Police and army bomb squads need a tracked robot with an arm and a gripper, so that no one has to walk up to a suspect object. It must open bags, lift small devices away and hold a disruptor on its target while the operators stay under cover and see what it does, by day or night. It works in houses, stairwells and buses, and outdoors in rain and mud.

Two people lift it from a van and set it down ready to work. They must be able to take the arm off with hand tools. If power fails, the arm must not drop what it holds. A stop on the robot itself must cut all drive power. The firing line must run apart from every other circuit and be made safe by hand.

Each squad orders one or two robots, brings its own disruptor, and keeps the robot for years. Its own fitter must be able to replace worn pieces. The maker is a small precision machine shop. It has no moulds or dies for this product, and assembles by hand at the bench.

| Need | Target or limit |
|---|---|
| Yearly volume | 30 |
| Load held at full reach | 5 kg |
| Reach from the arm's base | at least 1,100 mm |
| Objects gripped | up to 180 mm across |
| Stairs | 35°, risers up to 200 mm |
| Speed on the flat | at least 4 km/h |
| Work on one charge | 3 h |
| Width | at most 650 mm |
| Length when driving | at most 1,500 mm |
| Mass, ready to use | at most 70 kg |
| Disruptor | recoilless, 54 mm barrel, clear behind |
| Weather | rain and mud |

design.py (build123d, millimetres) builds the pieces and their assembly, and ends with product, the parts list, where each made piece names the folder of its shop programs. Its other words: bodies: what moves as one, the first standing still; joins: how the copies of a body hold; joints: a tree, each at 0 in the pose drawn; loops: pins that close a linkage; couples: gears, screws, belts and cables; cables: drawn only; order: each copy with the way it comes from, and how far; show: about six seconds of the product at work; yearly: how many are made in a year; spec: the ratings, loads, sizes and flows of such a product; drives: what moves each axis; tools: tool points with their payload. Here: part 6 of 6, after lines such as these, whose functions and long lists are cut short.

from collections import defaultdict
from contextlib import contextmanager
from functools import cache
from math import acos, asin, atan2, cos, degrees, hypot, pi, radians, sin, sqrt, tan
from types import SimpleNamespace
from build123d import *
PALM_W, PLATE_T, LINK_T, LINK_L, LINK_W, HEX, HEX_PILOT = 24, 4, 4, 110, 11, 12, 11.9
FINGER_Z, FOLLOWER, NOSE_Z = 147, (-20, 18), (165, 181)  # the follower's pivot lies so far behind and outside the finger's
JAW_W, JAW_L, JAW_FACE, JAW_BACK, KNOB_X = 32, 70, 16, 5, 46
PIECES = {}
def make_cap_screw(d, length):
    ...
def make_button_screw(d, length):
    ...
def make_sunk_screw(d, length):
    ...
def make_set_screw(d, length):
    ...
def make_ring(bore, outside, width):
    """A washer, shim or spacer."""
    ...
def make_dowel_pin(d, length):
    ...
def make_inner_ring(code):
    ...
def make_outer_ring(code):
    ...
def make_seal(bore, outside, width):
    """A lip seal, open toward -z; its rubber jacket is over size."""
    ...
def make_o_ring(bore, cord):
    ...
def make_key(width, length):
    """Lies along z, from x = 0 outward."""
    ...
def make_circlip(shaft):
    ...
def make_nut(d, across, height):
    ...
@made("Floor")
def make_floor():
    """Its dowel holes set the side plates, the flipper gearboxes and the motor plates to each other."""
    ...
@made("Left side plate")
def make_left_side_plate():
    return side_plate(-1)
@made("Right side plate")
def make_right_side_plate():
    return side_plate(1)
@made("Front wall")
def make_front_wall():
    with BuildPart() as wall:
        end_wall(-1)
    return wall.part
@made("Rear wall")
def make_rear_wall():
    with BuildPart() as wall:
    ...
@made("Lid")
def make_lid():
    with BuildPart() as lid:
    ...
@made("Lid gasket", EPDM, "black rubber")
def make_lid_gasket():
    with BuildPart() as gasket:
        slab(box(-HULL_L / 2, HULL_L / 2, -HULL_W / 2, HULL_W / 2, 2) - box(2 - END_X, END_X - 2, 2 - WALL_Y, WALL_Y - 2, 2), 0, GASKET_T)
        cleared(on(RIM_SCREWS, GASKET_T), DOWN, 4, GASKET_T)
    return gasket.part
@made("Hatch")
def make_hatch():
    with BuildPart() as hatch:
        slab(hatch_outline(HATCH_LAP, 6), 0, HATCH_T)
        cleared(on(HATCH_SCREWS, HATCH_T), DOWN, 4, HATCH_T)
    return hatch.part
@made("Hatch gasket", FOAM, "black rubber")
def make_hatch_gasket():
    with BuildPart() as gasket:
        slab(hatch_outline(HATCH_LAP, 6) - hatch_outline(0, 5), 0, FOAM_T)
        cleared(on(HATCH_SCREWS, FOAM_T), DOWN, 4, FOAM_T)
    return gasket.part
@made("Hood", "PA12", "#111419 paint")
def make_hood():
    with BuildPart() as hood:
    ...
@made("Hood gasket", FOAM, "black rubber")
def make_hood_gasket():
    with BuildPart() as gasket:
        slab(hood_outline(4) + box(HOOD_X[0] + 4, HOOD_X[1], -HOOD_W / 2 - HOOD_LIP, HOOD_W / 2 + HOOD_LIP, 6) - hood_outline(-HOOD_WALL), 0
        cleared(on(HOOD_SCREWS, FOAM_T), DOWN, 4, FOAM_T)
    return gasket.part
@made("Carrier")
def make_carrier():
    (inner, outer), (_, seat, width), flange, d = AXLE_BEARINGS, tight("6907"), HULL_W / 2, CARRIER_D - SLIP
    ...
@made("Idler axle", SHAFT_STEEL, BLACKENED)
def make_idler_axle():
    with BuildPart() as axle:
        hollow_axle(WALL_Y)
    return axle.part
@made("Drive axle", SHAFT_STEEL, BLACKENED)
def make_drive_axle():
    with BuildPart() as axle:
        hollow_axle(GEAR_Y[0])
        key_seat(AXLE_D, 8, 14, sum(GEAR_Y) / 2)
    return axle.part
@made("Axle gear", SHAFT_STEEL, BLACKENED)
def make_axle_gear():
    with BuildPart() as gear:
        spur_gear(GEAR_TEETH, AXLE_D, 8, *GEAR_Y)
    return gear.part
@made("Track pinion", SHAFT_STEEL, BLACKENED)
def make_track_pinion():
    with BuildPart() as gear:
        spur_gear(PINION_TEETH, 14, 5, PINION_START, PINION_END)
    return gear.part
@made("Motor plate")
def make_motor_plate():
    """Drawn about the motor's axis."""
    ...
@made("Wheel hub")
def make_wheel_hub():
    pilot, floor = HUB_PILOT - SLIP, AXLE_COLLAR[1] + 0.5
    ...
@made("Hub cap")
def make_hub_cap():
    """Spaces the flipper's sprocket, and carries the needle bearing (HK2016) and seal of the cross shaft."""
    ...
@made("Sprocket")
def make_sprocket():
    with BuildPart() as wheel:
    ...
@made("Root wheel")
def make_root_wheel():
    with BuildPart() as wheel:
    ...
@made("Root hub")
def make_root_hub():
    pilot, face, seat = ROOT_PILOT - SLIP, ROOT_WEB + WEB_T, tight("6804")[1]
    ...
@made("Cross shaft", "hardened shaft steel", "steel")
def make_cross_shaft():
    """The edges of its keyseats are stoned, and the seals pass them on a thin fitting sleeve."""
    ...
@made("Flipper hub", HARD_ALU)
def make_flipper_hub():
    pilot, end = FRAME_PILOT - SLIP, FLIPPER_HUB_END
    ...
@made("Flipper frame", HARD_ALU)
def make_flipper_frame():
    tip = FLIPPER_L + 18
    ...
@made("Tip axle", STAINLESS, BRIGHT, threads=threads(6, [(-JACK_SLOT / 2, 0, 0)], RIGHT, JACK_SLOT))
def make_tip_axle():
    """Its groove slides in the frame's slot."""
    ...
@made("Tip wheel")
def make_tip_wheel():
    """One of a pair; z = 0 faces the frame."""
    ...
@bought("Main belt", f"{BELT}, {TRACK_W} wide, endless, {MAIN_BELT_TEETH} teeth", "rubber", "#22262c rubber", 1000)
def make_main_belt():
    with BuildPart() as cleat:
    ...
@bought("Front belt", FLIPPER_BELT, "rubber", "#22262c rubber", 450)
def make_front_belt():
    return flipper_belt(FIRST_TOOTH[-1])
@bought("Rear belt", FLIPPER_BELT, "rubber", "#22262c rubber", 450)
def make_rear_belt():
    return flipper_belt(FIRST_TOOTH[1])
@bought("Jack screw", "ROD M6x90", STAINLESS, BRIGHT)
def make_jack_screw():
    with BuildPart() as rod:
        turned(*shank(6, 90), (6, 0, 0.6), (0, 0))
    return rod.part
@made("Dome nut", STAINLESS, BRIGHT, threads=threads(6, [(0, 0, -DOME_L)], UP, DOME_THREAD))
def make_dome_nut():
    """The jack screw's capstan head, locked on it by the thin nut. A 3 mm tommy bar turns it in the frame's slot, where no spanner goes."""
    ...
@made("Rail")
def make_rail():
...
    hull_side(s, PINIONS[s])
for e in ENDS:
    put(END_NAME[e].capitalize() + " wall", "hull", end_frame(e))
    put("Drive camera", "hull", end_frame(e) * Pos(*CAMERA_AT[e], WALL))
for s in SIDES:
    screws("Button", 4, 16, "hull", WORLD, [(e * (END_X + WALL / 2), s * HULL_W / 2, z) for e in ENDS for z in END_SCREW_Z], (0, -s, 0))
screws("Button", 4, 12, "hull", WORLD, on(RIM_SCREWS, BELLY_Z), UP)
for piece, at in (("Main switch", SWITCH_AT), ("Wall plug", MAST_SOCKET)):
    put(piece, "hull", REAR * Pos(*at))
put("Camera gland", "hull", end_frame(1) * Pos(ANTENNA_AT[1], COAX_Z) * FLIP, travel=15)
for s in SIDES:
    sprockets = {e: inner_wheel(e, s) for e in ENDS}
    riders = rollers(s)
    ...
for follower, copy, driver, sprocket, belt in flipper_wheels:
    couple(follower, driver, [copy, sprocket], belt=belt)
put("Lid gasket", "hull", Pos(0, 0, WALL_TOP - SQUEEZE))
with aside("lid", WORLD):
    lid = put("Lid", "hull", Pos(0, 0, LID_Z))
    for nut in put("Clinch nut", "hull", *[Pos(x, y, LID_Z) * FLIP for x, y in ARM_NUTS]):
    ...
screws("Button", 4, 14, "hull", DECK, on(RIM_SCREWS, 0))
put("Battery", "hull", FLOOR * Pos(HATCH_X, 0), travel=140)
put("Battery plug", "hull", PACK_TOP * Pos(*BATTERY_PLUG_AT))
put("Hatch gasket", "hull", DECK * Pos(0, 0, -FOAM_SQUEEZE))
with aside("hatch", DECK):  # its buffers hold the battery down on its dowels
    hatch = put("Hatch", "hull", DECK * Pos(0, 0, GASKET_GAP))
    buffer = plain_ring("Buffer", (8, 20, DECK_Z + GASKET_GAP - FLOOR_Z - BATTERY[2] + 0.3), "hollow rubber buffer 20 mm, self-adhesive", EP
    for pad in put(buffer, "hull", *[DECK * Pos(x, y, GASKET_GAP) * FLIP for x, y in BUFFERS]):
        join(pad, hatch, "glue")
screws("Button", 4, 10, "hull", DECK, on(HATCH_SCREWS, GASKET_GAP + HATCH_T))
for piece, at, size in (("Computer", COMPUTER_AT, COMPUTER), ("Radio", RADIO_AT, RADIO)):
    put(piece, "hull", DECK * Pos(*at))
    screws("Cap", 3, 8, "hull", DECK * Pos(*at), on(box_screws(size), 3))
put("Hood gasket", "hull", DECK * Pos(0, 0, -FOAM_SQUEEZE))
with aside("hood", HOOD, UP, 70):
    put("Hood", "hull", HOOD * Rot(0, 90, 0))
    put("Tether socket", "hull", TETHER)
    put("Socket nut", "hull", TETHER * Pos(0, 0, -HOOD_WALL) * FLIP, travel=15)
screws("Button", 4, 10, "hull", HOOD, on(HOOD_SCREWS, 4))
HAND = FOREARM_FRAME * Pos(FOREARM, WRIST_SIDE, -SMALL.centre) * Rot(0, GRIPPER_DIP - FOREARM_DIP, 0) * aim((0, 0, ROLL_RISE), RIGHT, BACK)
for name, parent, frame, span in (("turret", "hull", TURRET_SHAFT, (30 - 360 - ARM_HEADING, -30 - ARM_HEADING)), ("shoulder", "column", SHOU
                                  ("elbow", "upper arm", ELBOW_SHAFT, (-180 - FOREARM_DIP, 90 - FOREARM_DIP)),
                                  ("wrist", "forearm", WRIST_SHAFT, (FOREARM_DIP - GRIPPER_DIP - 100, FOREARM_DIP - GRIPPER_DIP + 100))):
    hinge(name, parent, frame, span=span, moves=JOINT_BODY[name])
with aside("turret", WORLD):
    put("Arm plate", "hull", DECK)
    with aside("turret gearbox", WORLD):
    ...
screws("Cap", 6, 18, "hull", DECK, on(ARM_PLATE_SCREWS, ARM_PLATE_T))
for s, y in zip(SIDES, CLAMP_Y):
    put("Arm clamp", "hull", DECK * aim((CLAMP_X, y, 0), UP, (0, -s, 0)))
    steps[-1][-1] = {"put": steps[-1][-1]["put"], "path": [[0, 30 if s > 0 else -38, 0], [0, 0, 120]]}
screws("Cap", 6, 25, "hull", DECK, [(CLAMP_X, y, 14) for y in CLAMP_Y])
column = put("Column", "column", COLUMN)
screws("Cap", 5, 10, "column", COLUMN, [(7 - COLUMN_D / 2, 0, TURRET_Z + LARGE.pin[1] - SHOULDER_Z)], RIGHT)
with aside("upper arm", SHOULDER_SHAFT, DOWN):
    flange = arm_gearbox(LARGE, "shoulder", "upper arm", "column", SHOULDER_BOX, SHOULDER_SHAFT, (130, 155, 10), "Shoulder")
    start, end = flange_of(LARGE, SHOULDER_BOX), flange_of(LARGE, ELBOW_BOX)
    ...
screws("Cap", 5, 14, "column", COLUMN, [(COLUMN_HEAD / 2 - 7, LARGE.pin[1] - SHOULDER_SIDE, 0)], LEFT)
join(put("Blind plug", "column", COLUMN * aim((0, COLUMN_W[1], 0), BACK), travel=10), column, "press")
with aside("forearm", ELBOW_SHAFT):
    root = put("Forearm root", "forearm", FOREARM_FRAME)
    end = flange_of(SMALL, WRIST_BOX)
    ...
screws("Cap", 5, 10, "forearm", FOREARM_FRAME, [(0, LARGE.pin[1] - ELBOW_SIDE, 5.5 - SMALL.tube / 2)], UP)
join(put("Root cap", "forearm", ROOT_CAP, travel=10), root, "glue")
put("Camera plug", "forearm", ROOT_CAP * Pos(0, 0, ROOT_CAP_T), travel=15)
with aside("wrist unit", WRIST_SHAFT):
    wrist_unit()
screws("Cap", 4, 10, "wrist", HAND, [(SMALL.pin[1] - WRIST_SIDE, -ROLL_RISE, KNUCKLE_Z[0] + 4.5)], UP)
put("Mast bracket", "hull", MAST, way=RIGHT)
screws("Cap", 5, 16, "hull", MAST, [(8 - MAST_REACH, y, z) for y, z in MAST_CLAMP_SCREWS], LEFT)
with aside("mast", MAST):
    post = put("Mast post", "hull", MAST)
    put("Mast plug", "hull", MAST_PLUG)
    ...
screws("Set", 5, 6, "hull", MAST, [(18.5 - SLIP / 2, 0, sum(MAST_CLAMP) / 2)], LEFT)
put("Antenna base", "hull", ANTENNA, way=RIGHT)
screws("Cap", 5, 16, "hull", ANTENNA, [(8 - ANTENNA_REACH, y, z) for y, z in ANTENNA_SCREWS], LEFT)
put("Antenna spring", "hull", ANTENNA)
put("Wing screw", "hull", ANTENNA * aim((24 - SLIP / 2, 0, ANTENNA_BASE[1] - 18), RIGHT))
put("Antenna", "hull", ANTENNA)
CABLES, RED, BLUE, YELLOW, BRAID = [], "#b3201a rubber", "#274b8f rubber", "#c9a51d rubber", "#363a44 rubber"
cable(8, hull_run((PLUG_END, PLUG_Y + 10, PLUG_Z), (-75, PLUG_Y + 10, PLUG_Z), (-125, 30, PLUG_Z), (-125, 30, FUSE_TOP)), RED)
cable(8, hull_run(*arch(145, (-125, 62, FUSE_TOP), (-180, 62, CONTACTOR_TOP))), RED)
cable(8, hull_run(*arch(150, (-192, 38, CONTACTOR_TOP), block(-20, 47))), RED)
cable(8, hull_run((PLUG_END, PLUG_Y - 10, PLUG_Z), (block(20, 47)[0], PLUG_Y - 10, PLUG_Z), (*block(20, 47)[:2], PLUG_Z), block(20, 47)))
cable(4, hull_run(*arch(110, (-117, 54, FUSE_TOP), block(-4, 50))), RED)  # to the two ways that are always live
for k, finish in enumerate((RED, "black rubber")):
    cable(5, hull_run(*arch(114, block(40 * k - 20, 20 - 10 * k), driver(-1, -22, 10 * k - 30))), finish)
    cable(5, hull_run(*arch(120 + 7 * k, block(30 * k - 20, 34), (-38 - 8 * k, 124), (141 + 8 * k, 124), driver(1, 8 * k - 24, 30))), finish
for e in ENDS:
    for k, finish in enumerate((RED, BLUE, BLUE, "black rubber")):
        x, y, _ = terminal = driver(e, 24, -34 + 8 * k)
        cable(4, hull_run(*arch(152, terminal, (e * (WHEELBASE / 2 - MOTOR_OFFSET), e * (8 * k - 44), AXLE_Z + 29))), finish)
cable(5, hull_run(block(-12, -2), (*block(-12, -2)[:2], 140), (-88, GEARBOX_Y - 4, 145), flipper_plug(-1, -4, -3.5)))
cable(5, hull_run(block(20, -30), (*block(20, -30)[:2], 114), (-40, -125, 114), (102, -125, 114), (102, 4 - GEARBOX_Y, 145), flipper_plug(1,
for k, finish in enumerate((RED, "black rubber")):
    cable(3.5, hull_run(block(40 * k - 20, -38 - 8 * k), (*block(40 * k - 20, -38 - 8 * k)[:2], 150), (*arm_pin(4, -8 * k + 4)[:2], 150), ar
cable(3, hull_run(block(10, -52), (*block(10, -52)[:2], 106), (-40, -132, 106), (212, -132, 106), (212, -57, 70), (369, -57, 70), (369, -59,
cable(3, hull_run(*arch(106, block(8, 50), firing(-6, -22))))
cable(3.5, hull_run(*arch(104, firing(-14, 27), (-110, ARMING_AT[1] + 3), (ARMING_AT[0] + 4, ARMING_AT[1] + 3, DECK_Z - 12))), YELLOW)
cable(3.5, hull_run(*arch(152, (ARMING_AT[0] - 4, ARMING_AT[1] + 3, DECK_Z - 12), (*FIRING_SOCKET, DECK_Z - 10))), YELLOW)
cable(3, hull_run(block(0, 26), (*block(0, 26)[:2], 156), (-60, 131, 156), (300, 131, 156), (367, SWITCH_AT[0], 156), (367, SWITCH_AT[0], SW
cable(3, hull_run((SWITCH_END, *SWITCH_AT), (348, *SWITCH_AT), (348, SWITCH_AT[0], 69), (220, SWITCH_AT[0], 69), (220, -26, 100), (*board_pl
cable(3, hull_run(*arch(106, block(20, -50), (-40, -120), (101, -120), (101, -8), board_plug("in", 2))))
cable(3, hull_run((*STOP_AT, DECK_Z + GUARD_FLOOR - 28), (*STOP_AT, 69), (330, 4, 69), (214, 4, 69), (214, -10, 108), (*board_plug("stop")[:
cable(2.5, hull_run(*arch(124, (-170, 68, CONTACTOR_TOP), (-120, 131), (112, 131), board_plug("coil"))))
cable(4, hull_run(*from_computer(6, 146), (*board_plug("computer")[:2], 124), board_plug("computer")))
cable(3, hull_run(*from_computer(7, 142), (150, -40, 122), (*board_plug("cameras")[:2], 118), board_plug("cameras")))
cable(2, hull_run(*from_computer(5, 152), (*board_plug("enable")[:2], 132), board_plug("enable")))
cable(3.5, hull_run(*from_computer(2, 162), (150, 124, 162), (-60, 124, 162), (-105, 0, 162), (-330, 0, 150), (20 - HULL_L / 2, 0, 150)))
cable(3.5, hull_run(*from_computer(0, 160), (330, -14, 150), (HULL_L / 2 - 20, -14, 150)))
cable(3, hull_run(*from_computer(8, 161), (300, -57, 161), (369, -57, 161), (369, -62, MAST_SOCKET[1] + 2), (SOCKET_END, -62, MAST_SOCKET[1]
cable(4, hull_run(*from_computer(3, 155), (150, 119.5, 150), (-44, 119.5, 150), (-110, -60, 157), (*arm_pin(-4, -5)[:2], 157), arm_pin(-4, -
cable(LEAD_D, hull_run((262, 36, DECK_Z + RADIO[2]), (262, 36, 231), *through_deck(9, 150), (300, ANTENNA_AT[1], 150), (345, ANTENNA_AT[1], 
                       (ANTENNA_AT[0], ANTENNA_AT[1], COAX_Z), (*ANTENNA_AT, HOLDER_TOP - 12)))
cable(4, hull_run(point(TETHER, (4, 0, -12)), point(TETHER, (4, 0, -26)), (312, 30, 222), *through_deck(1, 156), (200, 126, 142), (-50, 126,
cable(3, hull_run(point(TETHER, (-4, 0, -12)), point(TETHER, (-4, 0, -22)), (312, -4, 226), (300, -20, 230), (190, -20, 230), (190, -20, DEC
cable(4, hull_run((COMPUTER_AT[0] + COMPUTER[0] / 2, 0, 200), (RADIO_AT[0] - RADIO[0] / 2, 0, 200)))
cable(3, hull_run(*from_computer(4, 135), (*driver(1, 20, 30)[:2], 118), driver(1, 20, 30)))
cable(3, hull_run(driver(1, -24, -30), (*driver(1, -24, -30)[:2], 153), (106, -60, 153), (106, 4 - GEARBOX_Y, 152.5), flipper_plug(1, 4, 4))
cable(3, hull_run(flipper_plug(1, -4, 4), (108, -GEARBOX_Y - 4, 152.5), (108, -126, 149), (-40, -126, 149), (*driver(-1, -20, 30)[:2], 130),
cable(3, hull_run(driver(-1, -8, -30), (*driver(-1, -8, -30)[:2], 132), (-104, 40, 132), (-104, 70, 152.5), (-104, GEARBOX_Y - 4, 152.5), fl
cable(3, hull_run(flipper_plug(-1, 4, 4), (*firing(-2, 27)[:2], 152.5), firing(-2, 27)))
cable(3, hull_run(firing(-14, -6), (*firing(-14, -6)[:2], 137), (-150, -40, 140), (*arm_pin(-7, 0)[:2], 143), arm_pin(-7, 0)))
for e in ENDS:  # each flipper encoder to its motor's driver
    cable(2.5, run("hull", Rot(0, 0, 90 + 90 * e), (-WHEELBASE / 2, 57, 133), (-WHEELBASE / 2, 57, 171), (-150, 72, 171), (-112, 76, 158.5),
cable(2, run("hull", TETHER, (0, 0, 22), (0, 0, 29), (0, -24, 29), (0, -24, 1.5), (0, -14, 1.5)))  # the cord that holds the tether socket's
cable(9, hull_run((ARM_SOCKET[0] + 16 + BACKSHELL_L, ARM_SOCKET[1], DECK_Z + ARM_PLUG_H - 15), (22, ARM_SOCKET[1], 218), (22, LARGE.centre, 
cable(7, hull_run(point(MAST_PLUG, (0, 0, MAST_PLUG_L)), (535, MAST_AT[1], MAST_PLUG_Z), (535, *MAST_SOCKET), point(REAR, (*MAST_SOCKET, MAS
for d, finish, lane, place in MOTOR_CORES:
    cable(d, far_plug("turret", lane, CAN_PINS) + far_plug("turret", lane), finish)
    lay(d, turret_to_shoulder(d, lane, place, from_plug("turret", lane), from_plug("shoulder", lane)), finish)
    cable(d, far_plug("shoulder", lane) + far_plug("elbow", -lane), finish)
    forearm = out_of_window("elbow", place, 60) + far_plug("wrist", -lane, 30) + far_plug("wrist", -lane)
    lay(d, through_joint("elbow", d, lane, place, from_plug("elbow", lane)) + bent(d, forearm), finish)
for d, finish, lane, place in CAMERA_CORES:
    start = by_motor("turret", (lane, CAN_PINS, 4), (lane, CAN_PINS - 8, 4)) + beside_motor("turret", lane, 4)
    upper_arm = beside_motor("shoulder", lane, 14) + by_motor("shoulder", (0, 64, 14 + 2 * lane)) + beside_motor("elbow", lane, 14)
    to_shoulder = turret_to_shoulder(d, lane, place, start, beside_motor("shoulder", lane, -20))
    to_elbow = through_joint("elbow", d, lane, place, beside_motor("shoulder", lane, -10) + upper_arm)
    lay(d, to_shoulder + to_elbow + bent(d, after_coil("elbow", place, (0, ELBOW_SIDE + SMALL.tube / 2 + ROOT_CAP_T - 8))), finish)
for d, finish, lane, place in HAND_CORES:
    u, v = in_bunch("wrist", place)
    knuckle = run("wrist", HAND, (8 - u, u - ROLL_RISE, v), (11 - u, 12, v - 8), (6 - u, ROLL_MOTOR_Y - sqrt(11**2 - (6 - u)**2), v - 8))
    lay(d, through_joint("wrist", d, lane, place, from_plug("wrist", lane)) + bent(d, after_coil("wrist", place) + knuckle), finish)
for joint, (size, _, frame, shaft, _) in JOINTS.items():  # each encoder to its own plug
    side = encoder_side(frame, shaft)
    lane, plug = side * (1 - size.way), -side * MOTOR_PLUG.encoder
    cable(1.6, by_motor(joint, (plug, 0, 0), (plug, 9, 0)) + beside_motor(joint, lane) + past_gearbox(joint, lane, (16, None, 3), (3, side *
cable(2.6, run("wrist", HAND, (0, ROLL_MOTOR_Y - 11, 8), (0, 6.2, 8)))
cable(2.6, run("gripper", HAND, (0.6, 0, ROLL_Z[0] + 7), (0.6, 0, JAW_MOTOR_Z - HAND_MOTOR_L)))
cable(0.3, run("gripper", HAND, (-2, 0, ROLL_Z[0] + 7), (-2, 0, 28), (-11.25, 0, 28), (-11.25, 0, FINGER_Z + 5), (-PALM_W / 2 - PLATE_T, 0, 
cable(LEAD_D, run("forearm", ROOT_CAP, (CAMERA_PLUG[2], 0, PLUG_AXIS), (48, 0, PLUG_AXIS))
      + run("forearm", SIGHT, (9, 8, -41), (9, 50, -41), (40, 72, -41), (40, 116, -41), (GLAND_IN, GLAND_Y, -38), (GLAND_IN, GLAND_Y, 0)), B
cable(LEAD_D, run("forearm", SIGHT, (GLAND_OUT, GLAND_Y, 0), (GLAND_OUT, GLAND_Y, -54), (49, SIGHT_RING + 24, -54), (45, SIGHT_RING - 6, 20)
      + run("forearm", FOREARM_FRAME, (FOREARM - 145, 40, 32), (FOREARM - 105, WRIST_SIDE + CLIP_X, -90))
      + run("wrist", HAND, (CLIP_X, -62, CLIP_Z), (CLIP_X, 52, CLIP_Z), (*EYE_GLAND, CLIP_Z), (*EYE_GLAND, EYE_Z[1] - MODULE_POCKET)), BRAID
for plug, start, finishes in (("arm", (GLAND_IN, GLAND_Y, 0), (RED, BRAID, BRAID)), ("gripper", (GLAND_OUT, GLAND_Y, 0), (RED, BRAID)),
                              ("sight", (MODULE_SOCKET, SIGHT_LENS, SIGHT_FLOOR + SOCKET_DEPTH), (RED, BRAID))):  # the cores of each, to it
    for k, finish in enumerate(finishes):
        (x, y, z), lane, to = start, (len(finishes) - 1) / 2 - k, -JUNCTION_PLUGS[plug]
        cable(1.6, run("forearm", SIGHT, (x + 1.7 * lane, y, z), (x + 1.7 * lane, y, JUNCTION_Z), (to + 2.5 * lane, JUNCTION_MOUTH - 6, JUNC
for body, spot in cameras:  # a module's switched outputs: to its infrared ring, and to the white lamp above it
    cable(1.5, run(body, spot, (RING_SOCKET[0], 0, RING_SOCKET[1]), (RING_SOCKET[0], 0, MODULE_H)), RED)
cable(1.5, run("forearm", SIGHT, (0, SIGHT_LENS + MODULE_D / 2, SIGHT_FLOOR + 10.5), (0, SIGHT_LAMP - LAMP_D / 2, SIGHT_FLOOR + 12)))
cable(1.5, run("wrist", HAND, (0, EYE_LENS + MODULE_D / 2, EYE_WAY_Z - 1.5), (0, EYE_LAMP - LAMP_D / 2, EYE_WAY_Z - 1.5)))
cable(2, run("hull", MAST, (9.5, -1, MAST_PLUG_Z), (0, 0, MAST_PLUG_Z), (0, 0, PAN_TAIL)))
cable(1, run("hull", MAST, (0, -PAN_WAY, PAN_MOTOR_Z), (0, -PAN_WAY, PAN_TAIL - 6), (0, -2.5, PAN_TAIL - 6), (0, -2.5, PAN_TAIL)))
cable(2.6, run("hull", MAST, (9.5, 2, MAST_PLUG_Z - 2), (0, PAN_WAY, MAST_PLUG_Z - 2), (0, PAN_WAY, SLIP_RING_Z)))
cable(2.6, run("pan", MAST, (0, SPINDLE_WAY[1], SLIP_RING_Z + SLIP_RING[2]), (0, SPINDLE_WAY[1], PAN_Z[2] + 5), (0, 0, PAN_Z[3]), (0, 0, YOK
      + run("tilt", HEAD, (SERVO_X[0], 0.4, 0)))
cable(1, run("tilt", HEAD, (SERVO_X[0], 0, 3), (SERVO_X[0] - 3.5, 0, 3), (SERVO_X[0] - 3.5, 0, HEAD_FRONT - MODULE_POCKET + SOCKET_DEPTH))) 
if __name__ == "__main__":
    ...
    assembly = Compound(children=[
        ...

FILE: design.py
        *[at * make_small_tube_flange() for at in places["Small tube flange"]],  # Small tube flange
        *[at * make_turret_housing() for at in places["Turret housing"]],  # Turret housing
        *[at * make_turret_encoder_cover() for at in places["Turret encoder cover"]],  # Turret encoder cover
        *[at * make_flipper_housing() for at in places["Flipper housing"]],  # Flipper housing
        *[at * make_flipper_cover() for at in places["Flipper cover"]],  # Flipper cover
        *[at * make_flipper_motor_flange() for at in places["Flipper motor flange"]],  # Flipper motor flange
        *[at * make_flipper_worm_wheel() for at in places["Flipper worm wheel"]],  # Flipper worm wheel
        *[at * make_clutch_sleeve() for at in places["Clutch sleeve"]],  # Clutch sleeve
        *[at * make_arm_plate() for at in places["Arm plate"]],  # Arm plate
        *[at * make_arm_clamp() for at in places["Arm clamp"]],  # Arm clamp
        *[at * make_motor_can() for at in places["Motor can"]],  # Motor can
        *[at * make_arm_rest() for at in places["Arm rest"]],  # Arm rest
        *[at * make_column() for at in places["Column"]],  # Column
        *[at * make_upper_arm_tube() for at in places["Upper arm tube"]],  # Upper arm tube
        *[at * make_forearm_tube() for at in places["Forearm tube"]],  # Forearm tube
        *[at * make_arm_sleeve() for at in places["Arm sleeve"]],  # Arm sleeve
        *[at * make_forearm_root() for at in places["Forearm root"]],  # Forearm root
        *[at * make_root_cap() for at in places["Root cap"]],  # Root cap
        *[at * make_sight_body() for at in places["Sight body"]],  # Sight body
        *[at * make_sight_window() for at in places["Sight window"]],  # Sight window
        *[at * make_sight_gasket() for at in places["Sight gasket"]],  # Sight gasket
        *[at * make_sight_cover() for at in places["Sight cover"]],  # Sight cover
        *[at * make_sight_cover_gasket() for at in places["Sight cover gasket"]],  # Sight cover gasket
        *[at * make_gripper_camera_body() for at in places["Gripper camera body"]],  # Gripper camera body
        *[at * make_gripper_camera_window() for at in places["Gripper camera window"]],  # Gripper camera window
        *[at * make_lamp_window() for at in places["Lamp window"]],  # Lamp window
        *[at * make_gripper_camera_gasket() for at in places["Gripper camera gasket"]],  # Gripper camera gasket
        *[at * make_lamp_gasket() for at in places["Lamp gasket"]],  # Lamp gasket
        *[at * make_camera_cheek() for at in places["Camera cheek"]],  # Camera cheek
        *[at * make_knuckle() for at in places["Knuckle"]],  # Knuckle
        *[at * make_slip_ring_plate() for at in places["Slip ring plate"]],  # Slip ring plate
        *[at * make_roll_housing() for at in places["Roll housing"]],  # Roll housing
        *[at * make_roll_cover() for at in places["Roll cover"]],  # Roll cover
        *[at * make_roll_spindle() for at in places["Roll spindle"]],  # Roll spindle
        *[at * make_roll_pinion() for at in places["Roll pinion"]],  # Roll pinion
        *[at * make_gripper_base() for at in places["Gripper base"]],  # Gripper base
        *[at * make_palm_plate() for at in places["Palm plate"]],  # Palm plate
        *[at * make_nose_block() for at in places["Nose block"]],  # Nose block
        *[at * make_jaw_worm() for at in places["Jaw worm"]],  # Jaw worm
        *[at * make_finger_wheel() for at in places["Finger wheel"]],  # Finger wheel
        *[at * make_finger_bush() for at in places["Finger bush"]],  # Finger bush
        *[at * make_finger_shaft() for at in places["Finger shaft"]],  # Finger shaft
        *[at * make_finger_link() for at in places["Finger link"]],  # Finger link
        *[at * make_follower_link() for at in places["Follower link"]],  # Follower link
        *[at * make_link_pin() for at in places["Link pin"]],  # Link pin
        *[at * make_jaw() for at in places["Jaw"]],  # Jaw
        *[at * make_gear_cover() for at in places["Gear cover"]],  # Gear cover

        *[at * make_mast_bracket() for at in places["Mast bracket"]],  # Mast bracket
        *[at * make_mast_post() for at in places["Mast post"]],  # Mast post
        *[at * make_mast_tube() for at in places["Mast tube"]],  # Mast tube
        *[at * make_pan_base() for at in places["Pan base"]],  # Pan base
        *[at * make_pan_cartridge() for at in places["Pan cartridge"]],  # Pan cartridge
        *[at * make_pan_coupling() for at in places["Pan coupling"]],  # Pan coupling
        *[at * make_pan_housing() for at in places["Pan housing"]],  # Pan housing
        *[at * make_pan_spindle() for at in places["Pan spindle"]],  # Pan spindle
        *[at * make_yoke_base() for at in places["Yoke base"]],  # Yoke base
        *[at * make_yoke_arm() for at in places["Yoke arm"]],  # Yoke arm
        *[at * make_yoke_cover() for at in places["Yoke cover"]],  # Yoke cover
        *[at * make_tilt_hub() for at in places["Tilt hub"]],  # Tilt hub
        *[at * make_trunnion() for at in places["Trunnion"]],  # Trunnion
        *[at * make_camera_head() for at in places["Camera head"]],  # Camera head
        *[at * make_head_window() for at in places["Head window"]],  # Head window
        *[at * make_head_gasket() for at in places["Head gasket"]],  # Head gasket
        *[at * make_antenna_base() for at in places["Antenna base"]],  # Antenna base
        *[at * make_power_board() for at in places["Power board"]],  # Power board
        *[at * make_encoder_board() for at in places["Encoder board"]],  # Encoder board
        *[at * make_lamp_board() for at in places["Lamp board"]],  # Lamp board
        *[at * make_junction_board() for at in places["Junction board"]],  # Junction board
        *[at * make_track_gearhead() for at in places["Track gearhead"]],  # Track gearhead
        *[at * make_track_motor() for at in places["Track motor"]],  # Track motor
        *[at * make_track_motor_shaft() for at in places["Track motor shaft"]],  # Track motor shaft
        *[at * make_joint_gearhead() for at in places["Joint gearhead"]],  # Joint gearhead
        *[at * make_joint_motor() for at in places["Joint motor"]],  # Joint motor
        *[at * make_joint_motor_shaft() for at in places["Joint motor shaft"]],  # Joint motor shaft
        *[at * make_shoulder_gearhead() for at in places["Shoulder gearhead"]],  # Shoulder gearhead
        *[at * make_shoulder_motor() for at in places["Shoulder motor"]],  # Shoulder motor
        *[at * make_shoulder_motor_shaft() for at in places["Shoulder motor shaft"]],  # Shoulder motor shaft
        *[at * make_flipper_gearhead() for at in places["Flipper gearhead"]],  # Flipper gearhead
        *[at * make_flipper_motor() for at in places["Flipper motor"]],  # Flipper motor
        *[at * make_flipper_motor_shaft() for at in places["Flipper motor shaft"]],  # Flipper motor shaft
        *[at * make_wrist_gearhead() for at in places["Wrist gearhead"]],  # Wrist gearhead
        *[at * make_wrist_motor() for at in places["Wrist motor"]],  # Wrist motor
        *[at * make_wrist_motor_shaft() for at in places["Wrist motor shaft"]],  # Wrist motor shaft
        *[at * make_hand_motor() for at in places["Hand motor"]],  # Hand motor
        *[at * make_hand_motor_shaft() for at in places["Hand motor shaft"]],  # Hand motor shaft
        *[at * make_mast_motor() for at in places["Mast motor"]],  # Mast motor
        *[at * make_mast_motor_shaft() for at in places["Mast motor shaft"]],  # Mast motor shaft
        *[at * make_tilt_servo() for at in places["Tilt servo"]],  # Tilt servo
        *[at * make_tilt_servo_shaft() for at in places["Tilt servo shaft"]],  # Tilt servo shaft
        *[at * make_home_switch() for at in places["Home switch"]],  # Home switch
        *[at * make_home_magnet() for at in places["Home magnet"]],  # Home magnet
        *[at * make_cross_pin() for at in places["Cross pin"]],  # Cross pin
        *[at * make_flipper_encoder() for at in places["Flipper encoder"]],  # Flipper encoder
        *[at * make_flipper_encoder_hub() for at in places["Flipper encoder hub"]],  # Flipper encoder hub
        *[at * make_magnet() for at in places["Magnet"]],  # Magnet
        *[at * make_wrist_slip_ring() for at in places["Wrist slip ring"]],  # Wrist slip ring
        *[at * make_wrist_slip_ring_rotor() for at in places["Wrist slip ring rotor"]],  # Wrist slip ring rotor
        *[at * make_mast_slip_ring() for at in places["Mast slip ring"]],  # Mast slip ring
        *[at * make_mast_slip_ring_rotor() for at in places["Mast slip ring rotor"]],  # Mast slip ring rotor
        *[at * make_camera_module() for at in places["Camera module"]],  # Camera module
        *[at * make_lamp() for at in places["Lamp"]],  # Lamp
        *[at * make_range_finder() for at in places["Range finder"]],  # Range finder
        *[at * make_jaw_knob() for at in places["Jaw knob"]],  # Jaw knob
        *[at * make_wing_screw() for at in places["Wing screw"]],  # Wing screw
        *[at * make_drive_camera() for at in places["Drive camera"]],  # Drive camera
        *[at * make_stop_button() for at in places["Stop button"]],  # Stop button
        *[at * make_stop_guard() for at in places["Stop guard"]],  # Stop guard
        *[at * make_main_switch() for at in places["Main switch"]],  # Main switch
        *[at * make_arm_plug() for at in places["Arm plug"]],  # Arm plug
        *[at * make_arm_backshell() for at in places["Arm backshell"]],  # Arm backshell
        *[at * make_camera_plug() for at in places["Camera plug"]],  # Camera plug
        *[at * make_can_plug() for at in places["Can plug"]],  # Can plug
        *[at * make_wall_plug() for at in places["Wall plug"]],  # Wall plug
        *[at * make_mast_plug() for at in places["Mast plug"]],  # Mast plug
        *[at * make_tether_socket() for at in places["Tether socket"]],  # Tether socket
        *[at * make_camera_gland() for at in places["Camera gland"]],  # Camera gland
        *[at * make_firing_socket() for at in places["Firing socket"]],  # Firing socket
        *[at * make_arming_plug() for at in places["Arming plug"]],  # Arming plug
        *[at * make_lead_clip() for at in places["Lead clip"]],  # Lead clip
        *[at * make_blind_plug() for at in places["Blind plug"]],  # Blind plug
        *[at * make_cup_plug() for at in places["Cup plug"]],  # Cup plug
        *[at * make_deck_grommet() for at in places["Deck grommet"]],  # Deck grommet
        *[at * make_clinch_nut() for at in places["Clinch nut"]],  # Clinch nut
        *[at * make_battery() for at in places["Battery"]],  # Battery
        *[at * make_battery_plug() for at in places["Battery plug"]],  # Battery plug
        *[at * make_track_driver() for at in places["Track driver"]],  # Track driver
        *[at * make_contactor() for at in places["Contactor"]],  # Contactor
        *[at * make_main_fuse() for at in places["Main fuse"]],  # Main fuse
        *[at * make_fuse_block() for at in places["Fuse block"]],  # Fuse block
        *[at * make_firing_module() for at in places["Firing module"]],  # Firing module
        *[at * make_computer() for at in places["Computer"]],  # Computer
        *[at * make_radio() for at in places["Radio"]],  # Radio
        *[at * make_antenna_spring() for at in places["Antenna spring"]],  # Antenna spring
        *[at * make_antenna() for at in places["Antenna"]],  # Antenna
        *[at * make_nut(*NUTS["Socket nut"]) for at in places["Socket nut"]],  # Socket nut
        *[at * make_nut(*NUTS["Nut M5"]) for at in places["Nut M5"]],  # Nut M5
        *[at * make_nut(*NUTS["Thin nut M6"]) for at in places["Thin nut M6"]],  # Thin nut M6
        *[at * make_nut(*NUTS["Nut M10"]) for at in places["Nut M10"]],  # Nut M10
        *[at * make_nut(*NUTS["Long nut M10"]) for at in places["Long nut M10"]],  # Long nut M10
        *[at * make_dowel_pin(6, 14) for at in places["Dowel 6x14"]],  # Dowel 6x14
        *[at * make_cap_screw(3, 8) for at in places["Cap screw M3x8"]],  # Cap screw M3x8
        *[at * make_cap_screw(4, 8) for at in places["Cap screw M4x8"]],  # Cap screw M4x8
        *[at * make_ring(3.2, 6, 8) for at in places["Spacer 3.2x6x8"]],  # Spacer 3.2x6x8
        *[at * make_cap_screw(3, 14) for at in places["Cap screw M3x14"]],  # Cap screw M3x14
        *[at * make_inner_ring("7003") for at in places["Bearing 7003 inner"]],  # Bearing 7003 inner
        *[at * make_outer_ring("7003") for at in places["Bearing 7003 outer"]],  # Bearing 7003 outer
        *[at * make_key(6, 25) for at in places["Key 6x6x25"]],  # Key 6x6x25
        *[at * make_ring(33.99, 36.01, 24) for at in places["Tolerance ring 33.99x36.01x24"]],  # Tolerance ring 33.99x36.01x24
        *[at * make_ring(20, 40, 2) for at in places["Washer 20x40x2"]],  # Washer 20x40x2
        *[at * make_ring(20, 26, 1) for at in places["Shim 20x26x1"]],  # Shim 20x26x1
        *[at * make_o_ring(60, 1.5) for at in places["O-ring 60x1.5"]],  # O-ring 60x1.5
        *[at * make_inner_ring("6004") for at in places["Bearing 6004 inner"]],  # Bearing 6004 inner
        *[at * make_outer_ring("6004") for at in places["Bearing 6004 outer"]],  # Bearing 6004 outer
        *[at * make_seal(20, 32, 5) for at in places["Seal 20x32x5"]],  # Seal 20x32x5
        *[at * make_button_screw(3, 10) for at in places["Button screw M3x10"]],  # Button screw M3x10
        *[at * make_ring(29, 34.9, 0.5) for at in places["Shim 29x34.9x0.5"]],  # Shim 29x34.9x0.5
        *[at * make_button_screw(4, 12) for at in places["Button screw M4x12"]],  # Button screw M4x12
        *[at * make_sunk_screw(4, 12) for at in places["Sunk screw M4x12"]],  # Sunk screw M4x12
        *[at * make_cap_screw(4, 10) for at in places["Cap screw M4x10"]],  # Cap screw M4x10
        *[at * make_button_screw(3, 12) for at in places["Button screw M3x12"]],  # Button screw M3x12
        *[at * make_dowel_pin(5, 12) for at in places["Dowel 5x12"]],  # Dowel 5x12
        *[at * make_button_screw(5, 14) for at in places["Button screw M5x14"]],  # Button screw M5x14
        *[at * make_key(5, 16) for at in places["Key 5x5x16"]],  # Key 5x5x16
        *[at * make_sunk_screw(5, 16) for at in places["Sunk screw M5x16"]],  # Sunk screw M5x16
        *[at * make_ring(5.3, 20, 1.2) for at in places["Washer 5.3x20x1.2"]],  # Washer 5.3x20x1.2
        *[at * make_button_screw(5, 10) for at in places["Button screw M5x10"]],  # Button screw M5x10
        *[at * make_dowel_pin(4, 12) for at in places["Dowel 4x12"]],  # Dowel 4x12
        *[at * make_inner_ring("6907") for at in places["Bearing 6907 inner"]],  # Bearing 6907 inner
        *[at * make_outer_ring("6907") for at in places["Bearing 6907 outer"]],  # Bearing 6907 outer
        *[at * make_seal(40, 55, 7) for at in places["Seal 40x55x7"]],  # Seal 40x55x7
        *[at * make_o_ring(42, 1.5) for at in places["O-ring 42x1.5"]],  # O-ring 42x1.5
        *[at * make_ring(35, 41, 2) for at in places["Shim 35x41x2"]],  # Shim 35x41x2
        *[at * make_key(8, 14) for at in places["Key 8x7x14"]],  # Key 8x7x14
        *[at * make_circlip(35) for at in places["Circlip 35"]],  # Circlip 35
        *[at * make_ring(4.3, 8, 21) for at in places["Spacer 4.3x8x21"]],  # Spacer 4.3x8x21
        *[at * make_button_screw(4, 35) for at in places["Button screw M4x35"]],  # Button screw M4x35
        *[at * make_button_screw(4, 16) for at in places["Button screw M4x16"]],  # Button screw M4x16
        *[at * make_key(8, 16) for at in places["Key 8x7x16"]],  # Key 8x7x16
        *[at * make_cap_screw(5, 16) for at in places["Cap screw M5x16"]],  # Cap screw M5x16
        *[at * make_set_screw(6, 16) for at in places["Set screw M6x16"]],  # Set screw M6x16
        *[at * make_cap_screw(6, 50) for at in places["Cap screw M6x50"]],  # Cap screw M6x50
        *[at * make_ring(10.1, 14, 15) for at in places["Spacer 10.1x14x15"]],  # Spacer 10.1x14x15
        *[at * make_inner_ring("6000") for at in places["Bearing 6000 inner"]],  # Bearing 6000 inner
        *[at * make_outer_ring("6000") for at in places["Bearing 6000 outer"]],  # Bearing 6000 outer
        *[at * make_ring(5.3, 15, 1.2) for at in places["Washer 5.3x15x1.2"]],  # Washer 5.3x15x1.2
        *[at * make_cap_screw(6, 16) for at in places["Cap screw M6x16"]],  # Cap screw M6x16
        *[at * make_inner_ring("608") for at in places["Bearing 608 inner"]],  # Bearing 608 inner
        *[at * make_outer_ring("608") for at in places["Bearing 608 outer"]],  # Bearing 608 outer
        *[at * make_ring(8, 12, 1) for at in places["Shim 8x12x1"]],  # Shim 8x12x1
        *[at * make_ring(5.3, 16, 1.2) for at in places["Washer 5.3x16x1.2"]],  # Washer 5.3x16x1.2
        *[at * make_button_screw(4, 14) for at in places["Button screw M4x14"]],  # Button screw M4x14
        *[at * make_ring(20.04, 26, 16) for at in places["Needle bearing 20.04x26x16"]],  # Needle bearing 20.04x26x16
        *[at * make_seal(20, 26, 4) for at in places["Seal 20x26x4"]],  # Seal 20x26x4
        *[at * make_cap_screw(5, 45) for at in places["Cap screw M5x45"]],  # Cap screw M5x45
        *[at * make_ring(20.2, 38, 1.4) for at in places["Thrust washer 20.2x38x1.4"]],  # Thrust washer 20.2x38x1.4
        *[at * make_key(6, 28) for at in places["Key 6x6x28"]],  # Key 6x6x28
        *[at * make_sunk_screw(5, 18) for at in places["Sunk screw M5x18"]],  # Sunk screw M5x18
        *[at * make_inner_ring("6001") for at in places["Bearing 6001 inner"]],  # Bearing 6001 inner
        *[at * make_outer_ring("6001") for at in places["Bearing 6001 outer"]],  # Bearing 6001 outer
        *[at * make_ring(6.4, 16, 1.6) for at in places["Washer 6.4x16x1.6"]],  # Washer 6.4x16x1.6
        *[at * make_button_screw(6, 10) for at in places["Button screw M6x10"]],  # Button screw M6x10
        *[at * make_ring(20, 24, 2) for at in places["Shim 20x24x2"]],  # Shim 20x24x2
        *[at * make_inner_ring("6804") for at in places["Bearing 6804 inner"]],  # Bearing 6804 inner
        *[at * make_outer_ring("6804") for at in places["Bearing 6804 outer"]],  # Bearing 6804 outer
        *[at * make_ring(6.4, 24, 3) for at in places["Washer 6.4x24x3"]],  # Washer 6.4x24x3
        *[at * make_ring(8, 20, 21.3) for at in places["Buffer 8x20x21.3"]],  # Buffer 8x20x21.3
        *[at * make_button_screw(4, 10) for at in places["Button screw M4x10"]],  # Button screw M4x10
        *[at * make_key(8, 25) for at in places["Key 8x7x25"]],  # Key 8x7x25
        *[at * make_ring(30, 34, 1) for at in places["Shim 30x34x1"]],  # Shim 30x34x1
        *[at * make_inner_ring("6006") for at in places["Bearing 6006 inner"]],  # Bearing 6006 inner
        *[at * make_outer_ring("6006") for at in places["Bearing 6006 outer"]],  # Bearing 6006 outer
        *[at * make_ring(50, 54.9, 0.5) for at in places["Shim 50x54.9x0.5"]],  # Shim 50x54.9x0.5
        *[at * make_seal(30, 37, 4) for at in places["Seal 30x37x4"]],  # Seal 30x37x4
        *[at * make_dowel_pin(4, 10) for at in places["Dowel 4x10"]],  # Dowel 4x10
        *[at * make_cap_screw(5, 14) for at in places["Cap screw M5x14"]],  # Cap screw M5x14
        *[at * make_sunk_screw(3, 12) for at in places["Sunk screw M3x12"]],  # Sunk screw M3x12
        *[at * make_key(8, 32) for at in places["Key 8x7x32"]],  # Key 8x7x32
        *[at * make_dowel_pin(4, 6) for at in places["Dowel 4x6"]],  # Dowel 4x6
        *[at * make_cap_screw(6, 14) for at in places["Cap screw M6x14"]],  # Cap screw M6x14
        *[at * make_cap_screw(6, 18) for at in places["Cap screw M6x18"]],  # Cap screw M6x18
        *[at * make_cap_screw(6, 25) for at in places["Cap screw M6x25"]],  # Cap screw M6x25
        *[at * make_cap_screw(5, 10) for at in places["Cap screw M5x10"]],  # Cap screw M5x10
        *[at * make_cap_screw(4, 12) for at in places["Cap screw M4x12"]],  # Cap screw M4x12
        *[at * make_dowel_pin(3, 5) for at in places["Dowel 3x5"]],  # Dowel 3x5
        *[at * make_inner_ring("6903") for at in places["Bearing 6903 inner"]],  # Bearing 6903 inner
        *[at * make_outer_ring("6903") for at in places["Bearing 6903 outer"]],  # Bearing 6903 outer
        *[at * make_inner_ring("7000") for at in places["Bearing 7000 inner"]],  # Bearing 7000 inner
        *[at * make_outer_ring("7000") for at in places["Bearing 7000 outer"]],  # Bearing 7000 outer
        *[at * make_key(5, 18) for at in places["Key 5x5x18"]],  # Key 5x5x18
        *[at * make_ring(17, 21, 1) for at in places["Shim 17x21x1"]],  # Shim 17x21x1
        *[at * make_ring(25, 29.9, 0.5) for at in places["Shim 25x29.9x0.5"]],  # Shim 25x29.9x0.5
        *[at * make_o_ring(38, 1.5) for at in places["O-ring 38x1.5"]],  # O-ring 38x1.5
        *[at * make_seal(17, 23, 3) for at in places["Seal 17x23x3"]],  # Seal 17x23x3
        *[at * make_button_screw(3, 8) for at in places["Button screw M3x8"]],  # Button screw M3x8
        *[at * make_ring(20, 25.9, 0.5) for at in places["Shim 20x25.9x0.5"]],  # Shim 20x25.9x0.5
        *[at * make_dowel_pin(3, 10) for at in places["Dowel 3x10"]],  # Dowel 3x10
        *[at * make_sunk_screw(3, 10) for at in places["Sunk screw M3x10"]],  # Sunk screw M3x10
        *[at * make_ring(7, 8.02, 71) for at in places["Liner 7x8.02x71"]],  # Liner 7x8.02x71
        *[at * make_ring(17.1, 23, 5) for at in places["Spacer 17.1x23x5"]],  # Spacer 17.1x23x5
        *[at * make_cap_screw(2.5, 25) for at in places["Cap screw M2.5x25"]],  # Cap screw M2.5x25
        *[at * make_ring(17.5, 23, 10) for at in places["Lens collar 17.5x23x10"]],  # Lens collar 17.5x23x10
        *[at * make_cap_screw(2.5, 8) for at in places["Cap screw M2.5x8"]],  # Cap screw M2.5x8
        *[at * make_ring(2.7, 5, 1) for at in places["Spacer 2.7x5x1"]],  # Spacer 2.7x5x1
        *[at * make_cap_screw(2.5, 12) for at in places["Cap screw M2.5x12"]],  # Cap screw M2.5x12
        *[at * make_set_screw(6, 8) for at in places["Set screw M6x8"]],  # Set screw M6x8
        *[at * make_cap_screw(5, 40) for at in places["Cap screw M5x40"]],  # Cap screw M5x40
        *[at * make_dowel_pin(2.5, 8) for at in places["Dowel 2.5x8"]],  # Dowel 2.5x8
        *[at * make_set_screw(4, 4) for at in places["Set screw M4x4"]],  # Set screw M4x4
        *[at * make_inner_ring("6806") for at in places["Bearing 6806 inner"]],  # Bearing 6806 inner
        *[at * make_outer_ring("6806") for at in places["Bearing 6806 outer"]],  # Bearing 6806 outer
        *[at * make_circlip(30) for at in places["Circlip 30"]],  # Circlip 30
        *[at * make_cap_screw(4, 40) for at in places["Cap screw M4x40"]],  # Cap screw M4x40
        *[at * make_ring(8, 10.02, 6) for at in places["Bush 8x10.02x6"]],  # Bush 8x10.02x6
        *[at * make_ring(8.2, 16, 2.5) for at in places["Housing washer 8.2x16x2.5"]],  # Housing washer 8.2x16x2.5
        *[at * make_ring(8, 15.8, 2.5) for at in places["Shaft washer 8x15.8x2.5"]],  # Shaft washer 8x15.8x2.5
        *[at * make_ring(4.3, 15, 2) for at in places["Washer 4.3x15x2"]],  # Washer 4.3x15x2
        *[at * make_button_screw(4, 8) for at in places["Button screw M4x8"]],  # Button screw M4x8
        *[at * make_ring(8, 10.02, 4) for at in places["Bush 8x10.02x4"]],  # Bush 8x10.02x4
        *[at * make_ring(1.2, 2.6, 3.6) for at in places["Bush 1.2x2.6x3.6"]],  # Bush 1.2x2.6x3.6
        *[at * make_cap_screw(3, 12) for at in places["Cap screw M3x12"]],  # Cap screw M3x12
        *[at * make_cap_screw(3, 10) for at in places["Cap screw M3x10"]],  # Cap screw M3x10
        *[at * make_button_screw(3, 6) for at in places["Button screw M3x6"]],  # Button screw M3x6
        *[at * make_button_screw(3, 5) for at in places["Button screw M3x5"]],  # Button screw M3x5
        *[at * make_cap_screw(2, 8) for at in places["Cap screw M2x8"]],  # Cap screw M2x8
        *[at * make_seal(20, 30, 5) for at in places["Seal 20x30x5"]],  # Seal 20x30x5
        *[at * make_circlip(17) for at in places["Circlip 17"]],  # Circlip 17
        *[at * make_cap_screw(3, 25) for at in places["Cap screw M3x25"]],  # Cap screw M3x25
        *[at * make_ring(4, 7.1, 8) for at in places["Bush 4x7.1x8"]],  # Bush 4x7.1x8
        *[at * make_sunk_screw(4, 16) for at in places["Sunk screw M4x16"]],  # Sunk screw M4x16
        *[at * make_cap_screw(2.5, 10) for at in places["Cap screw M2.5x10"]],  # Cap screw M2.5x10
        *[at * make_inner_ring("6800") for at in places["Bearing 6800 inner"]],  # Bearing 6800 inner
        *[at * make_outer_ring("6800") for at in places["Bearing 6800 outer"]],  # Bearing 6800 outer
        *[at * make_set_screw(5, 6) for at in places["Set screw M5x6"]],  # Set screw M5x6
    ])

product = {
    "name": "TMR-II tracked bomb disposal robot",
    "yearly": 30,

    "pieces": PIECES,
    "bodies": dict(bodies),
    "joins": joins,  # besides, all screws have threadlocker, all gears grease, and the faces of hull plates, caps and flanges a liquid sealant
    "joints": joints,  # each range is its joint's own; the controller keeps the arm off the tracks and the two pairs of flippers apart
    "couples": couples,
    "loops": loops,
    "drives": drives,
    "tools": [{"on": "Jaw-1", "at": point(HAND, (0, 0, FINGER_Z + LINK_L + KNOB_X)), "payload_kg": 5}],
    # Rails
    #   Battery rail, 25.2 V 100 A: battery, its plug and the main fuse; feeds the contactor, through 5 A and the main switch the power board,
    #     and takes the charge lead through 10 A and a blocking diode, so that the tether socket's pins are dead.
    #   Motor rail, 25.2 V 100 A: behind the contactor, whose coil current passes the stop button and the power board's enable transistor.
    #     The computer shares the current out so that the drives together stay under 95 A.
    #   12 V 3 A, computer: the power board's first converter; computer and radio, 1.9 A.
    #   12 V 3 A, cameras: its second converter; five cameras, two lamps and three infrared rings, 1.65 A, by the computer's Ethernet leads.
    #   5 V 0.1 A: each joint motor's driver, for its encoder board; the jaw motor's, for the range finder; the pan motor's, for the home switch.
    # Drivers and inputs
    #   Track motors: the two track drivers, 40 A peak, each behind 40 A; three phase leads each, and one for Hall sensors and brake.
    #   Flipper motors and brakes: drivers in the motors, 12 A peak, each behind 15 A; their encoders plug into them.
    #   Turret, shoulder, elbow and wrist with their brakes: drivers in the motors, in a chain from 20 A and the deck plug (two 13 A pins a pole), on 1.5 square mm.
    #     Each takes two power cores and the CAN pair by one plug and passes them on by another; a third plug is for its encoder board.
    #   Roll motor with its brake, and through the wrist slip ring the jaw motor with its own and the range finder: behind the 3 A fuse in the wrist motor's outlet.
    #   Sight and gripper cameras: a 12 V pair and two screened Ethernet pairs, uncut from the can's plug to the plug on the forearm's root; the junction
    #     board in the sight parts them. With CAN and the screens they take 11 of the deck plugs' 16 signal pins. Each module switches its ring and its lamp.
    #   Disruptor: the firing module, behind 5 A on the motor rail. Its screened pair runs by the arming plug to the firing socket beside it, and enters
    #     neither the arm nor any other plug. Pulling the arming plug opens both poles, and shorts the firing socket. The disruptor brings its own
    #     screened lead, which is strapped along the arm, and is plugged in last.
    #   Pan motor, tilt servo and mast camera: 2 A on the motor rail, CAN, 12 V and Ethernet by the rear wall's plug and the mast slip ring.
    #   Drive cameras, radio and tether: the computer's switch. The stop button opens the contactor, and the spring brakes close.
    "cables": CABLES,
    "order": steps[0],
    "show": [
        {"move": {"left track": -250, "right track": -250, "turret": -132, "front flippers": -30, "rear flippers": 35, "pan": 170, "tilt": -25}, "seconds": 2},
        {"move": {"shoulder": 52, "elbow": -22, "wrist": 5, "upper finger": 25, "front flippers": -66, "tilt": -35}, "seconds": 1.6},
        {"move": {"upper finger": -22, "gripper roll": 90}, "seconds": 1},
        {"move": {"shoulder": 10, "elbow": 0, "wrist": -25, "turret": -160, "left track": -90, "right track": -90, "pan": 200, "tilt": 0}, "seconds": 1.6},
    ],
    "spec": {"grams": 74000, "volts": 25.2, "watts": 250, "run_hours": 3},
}
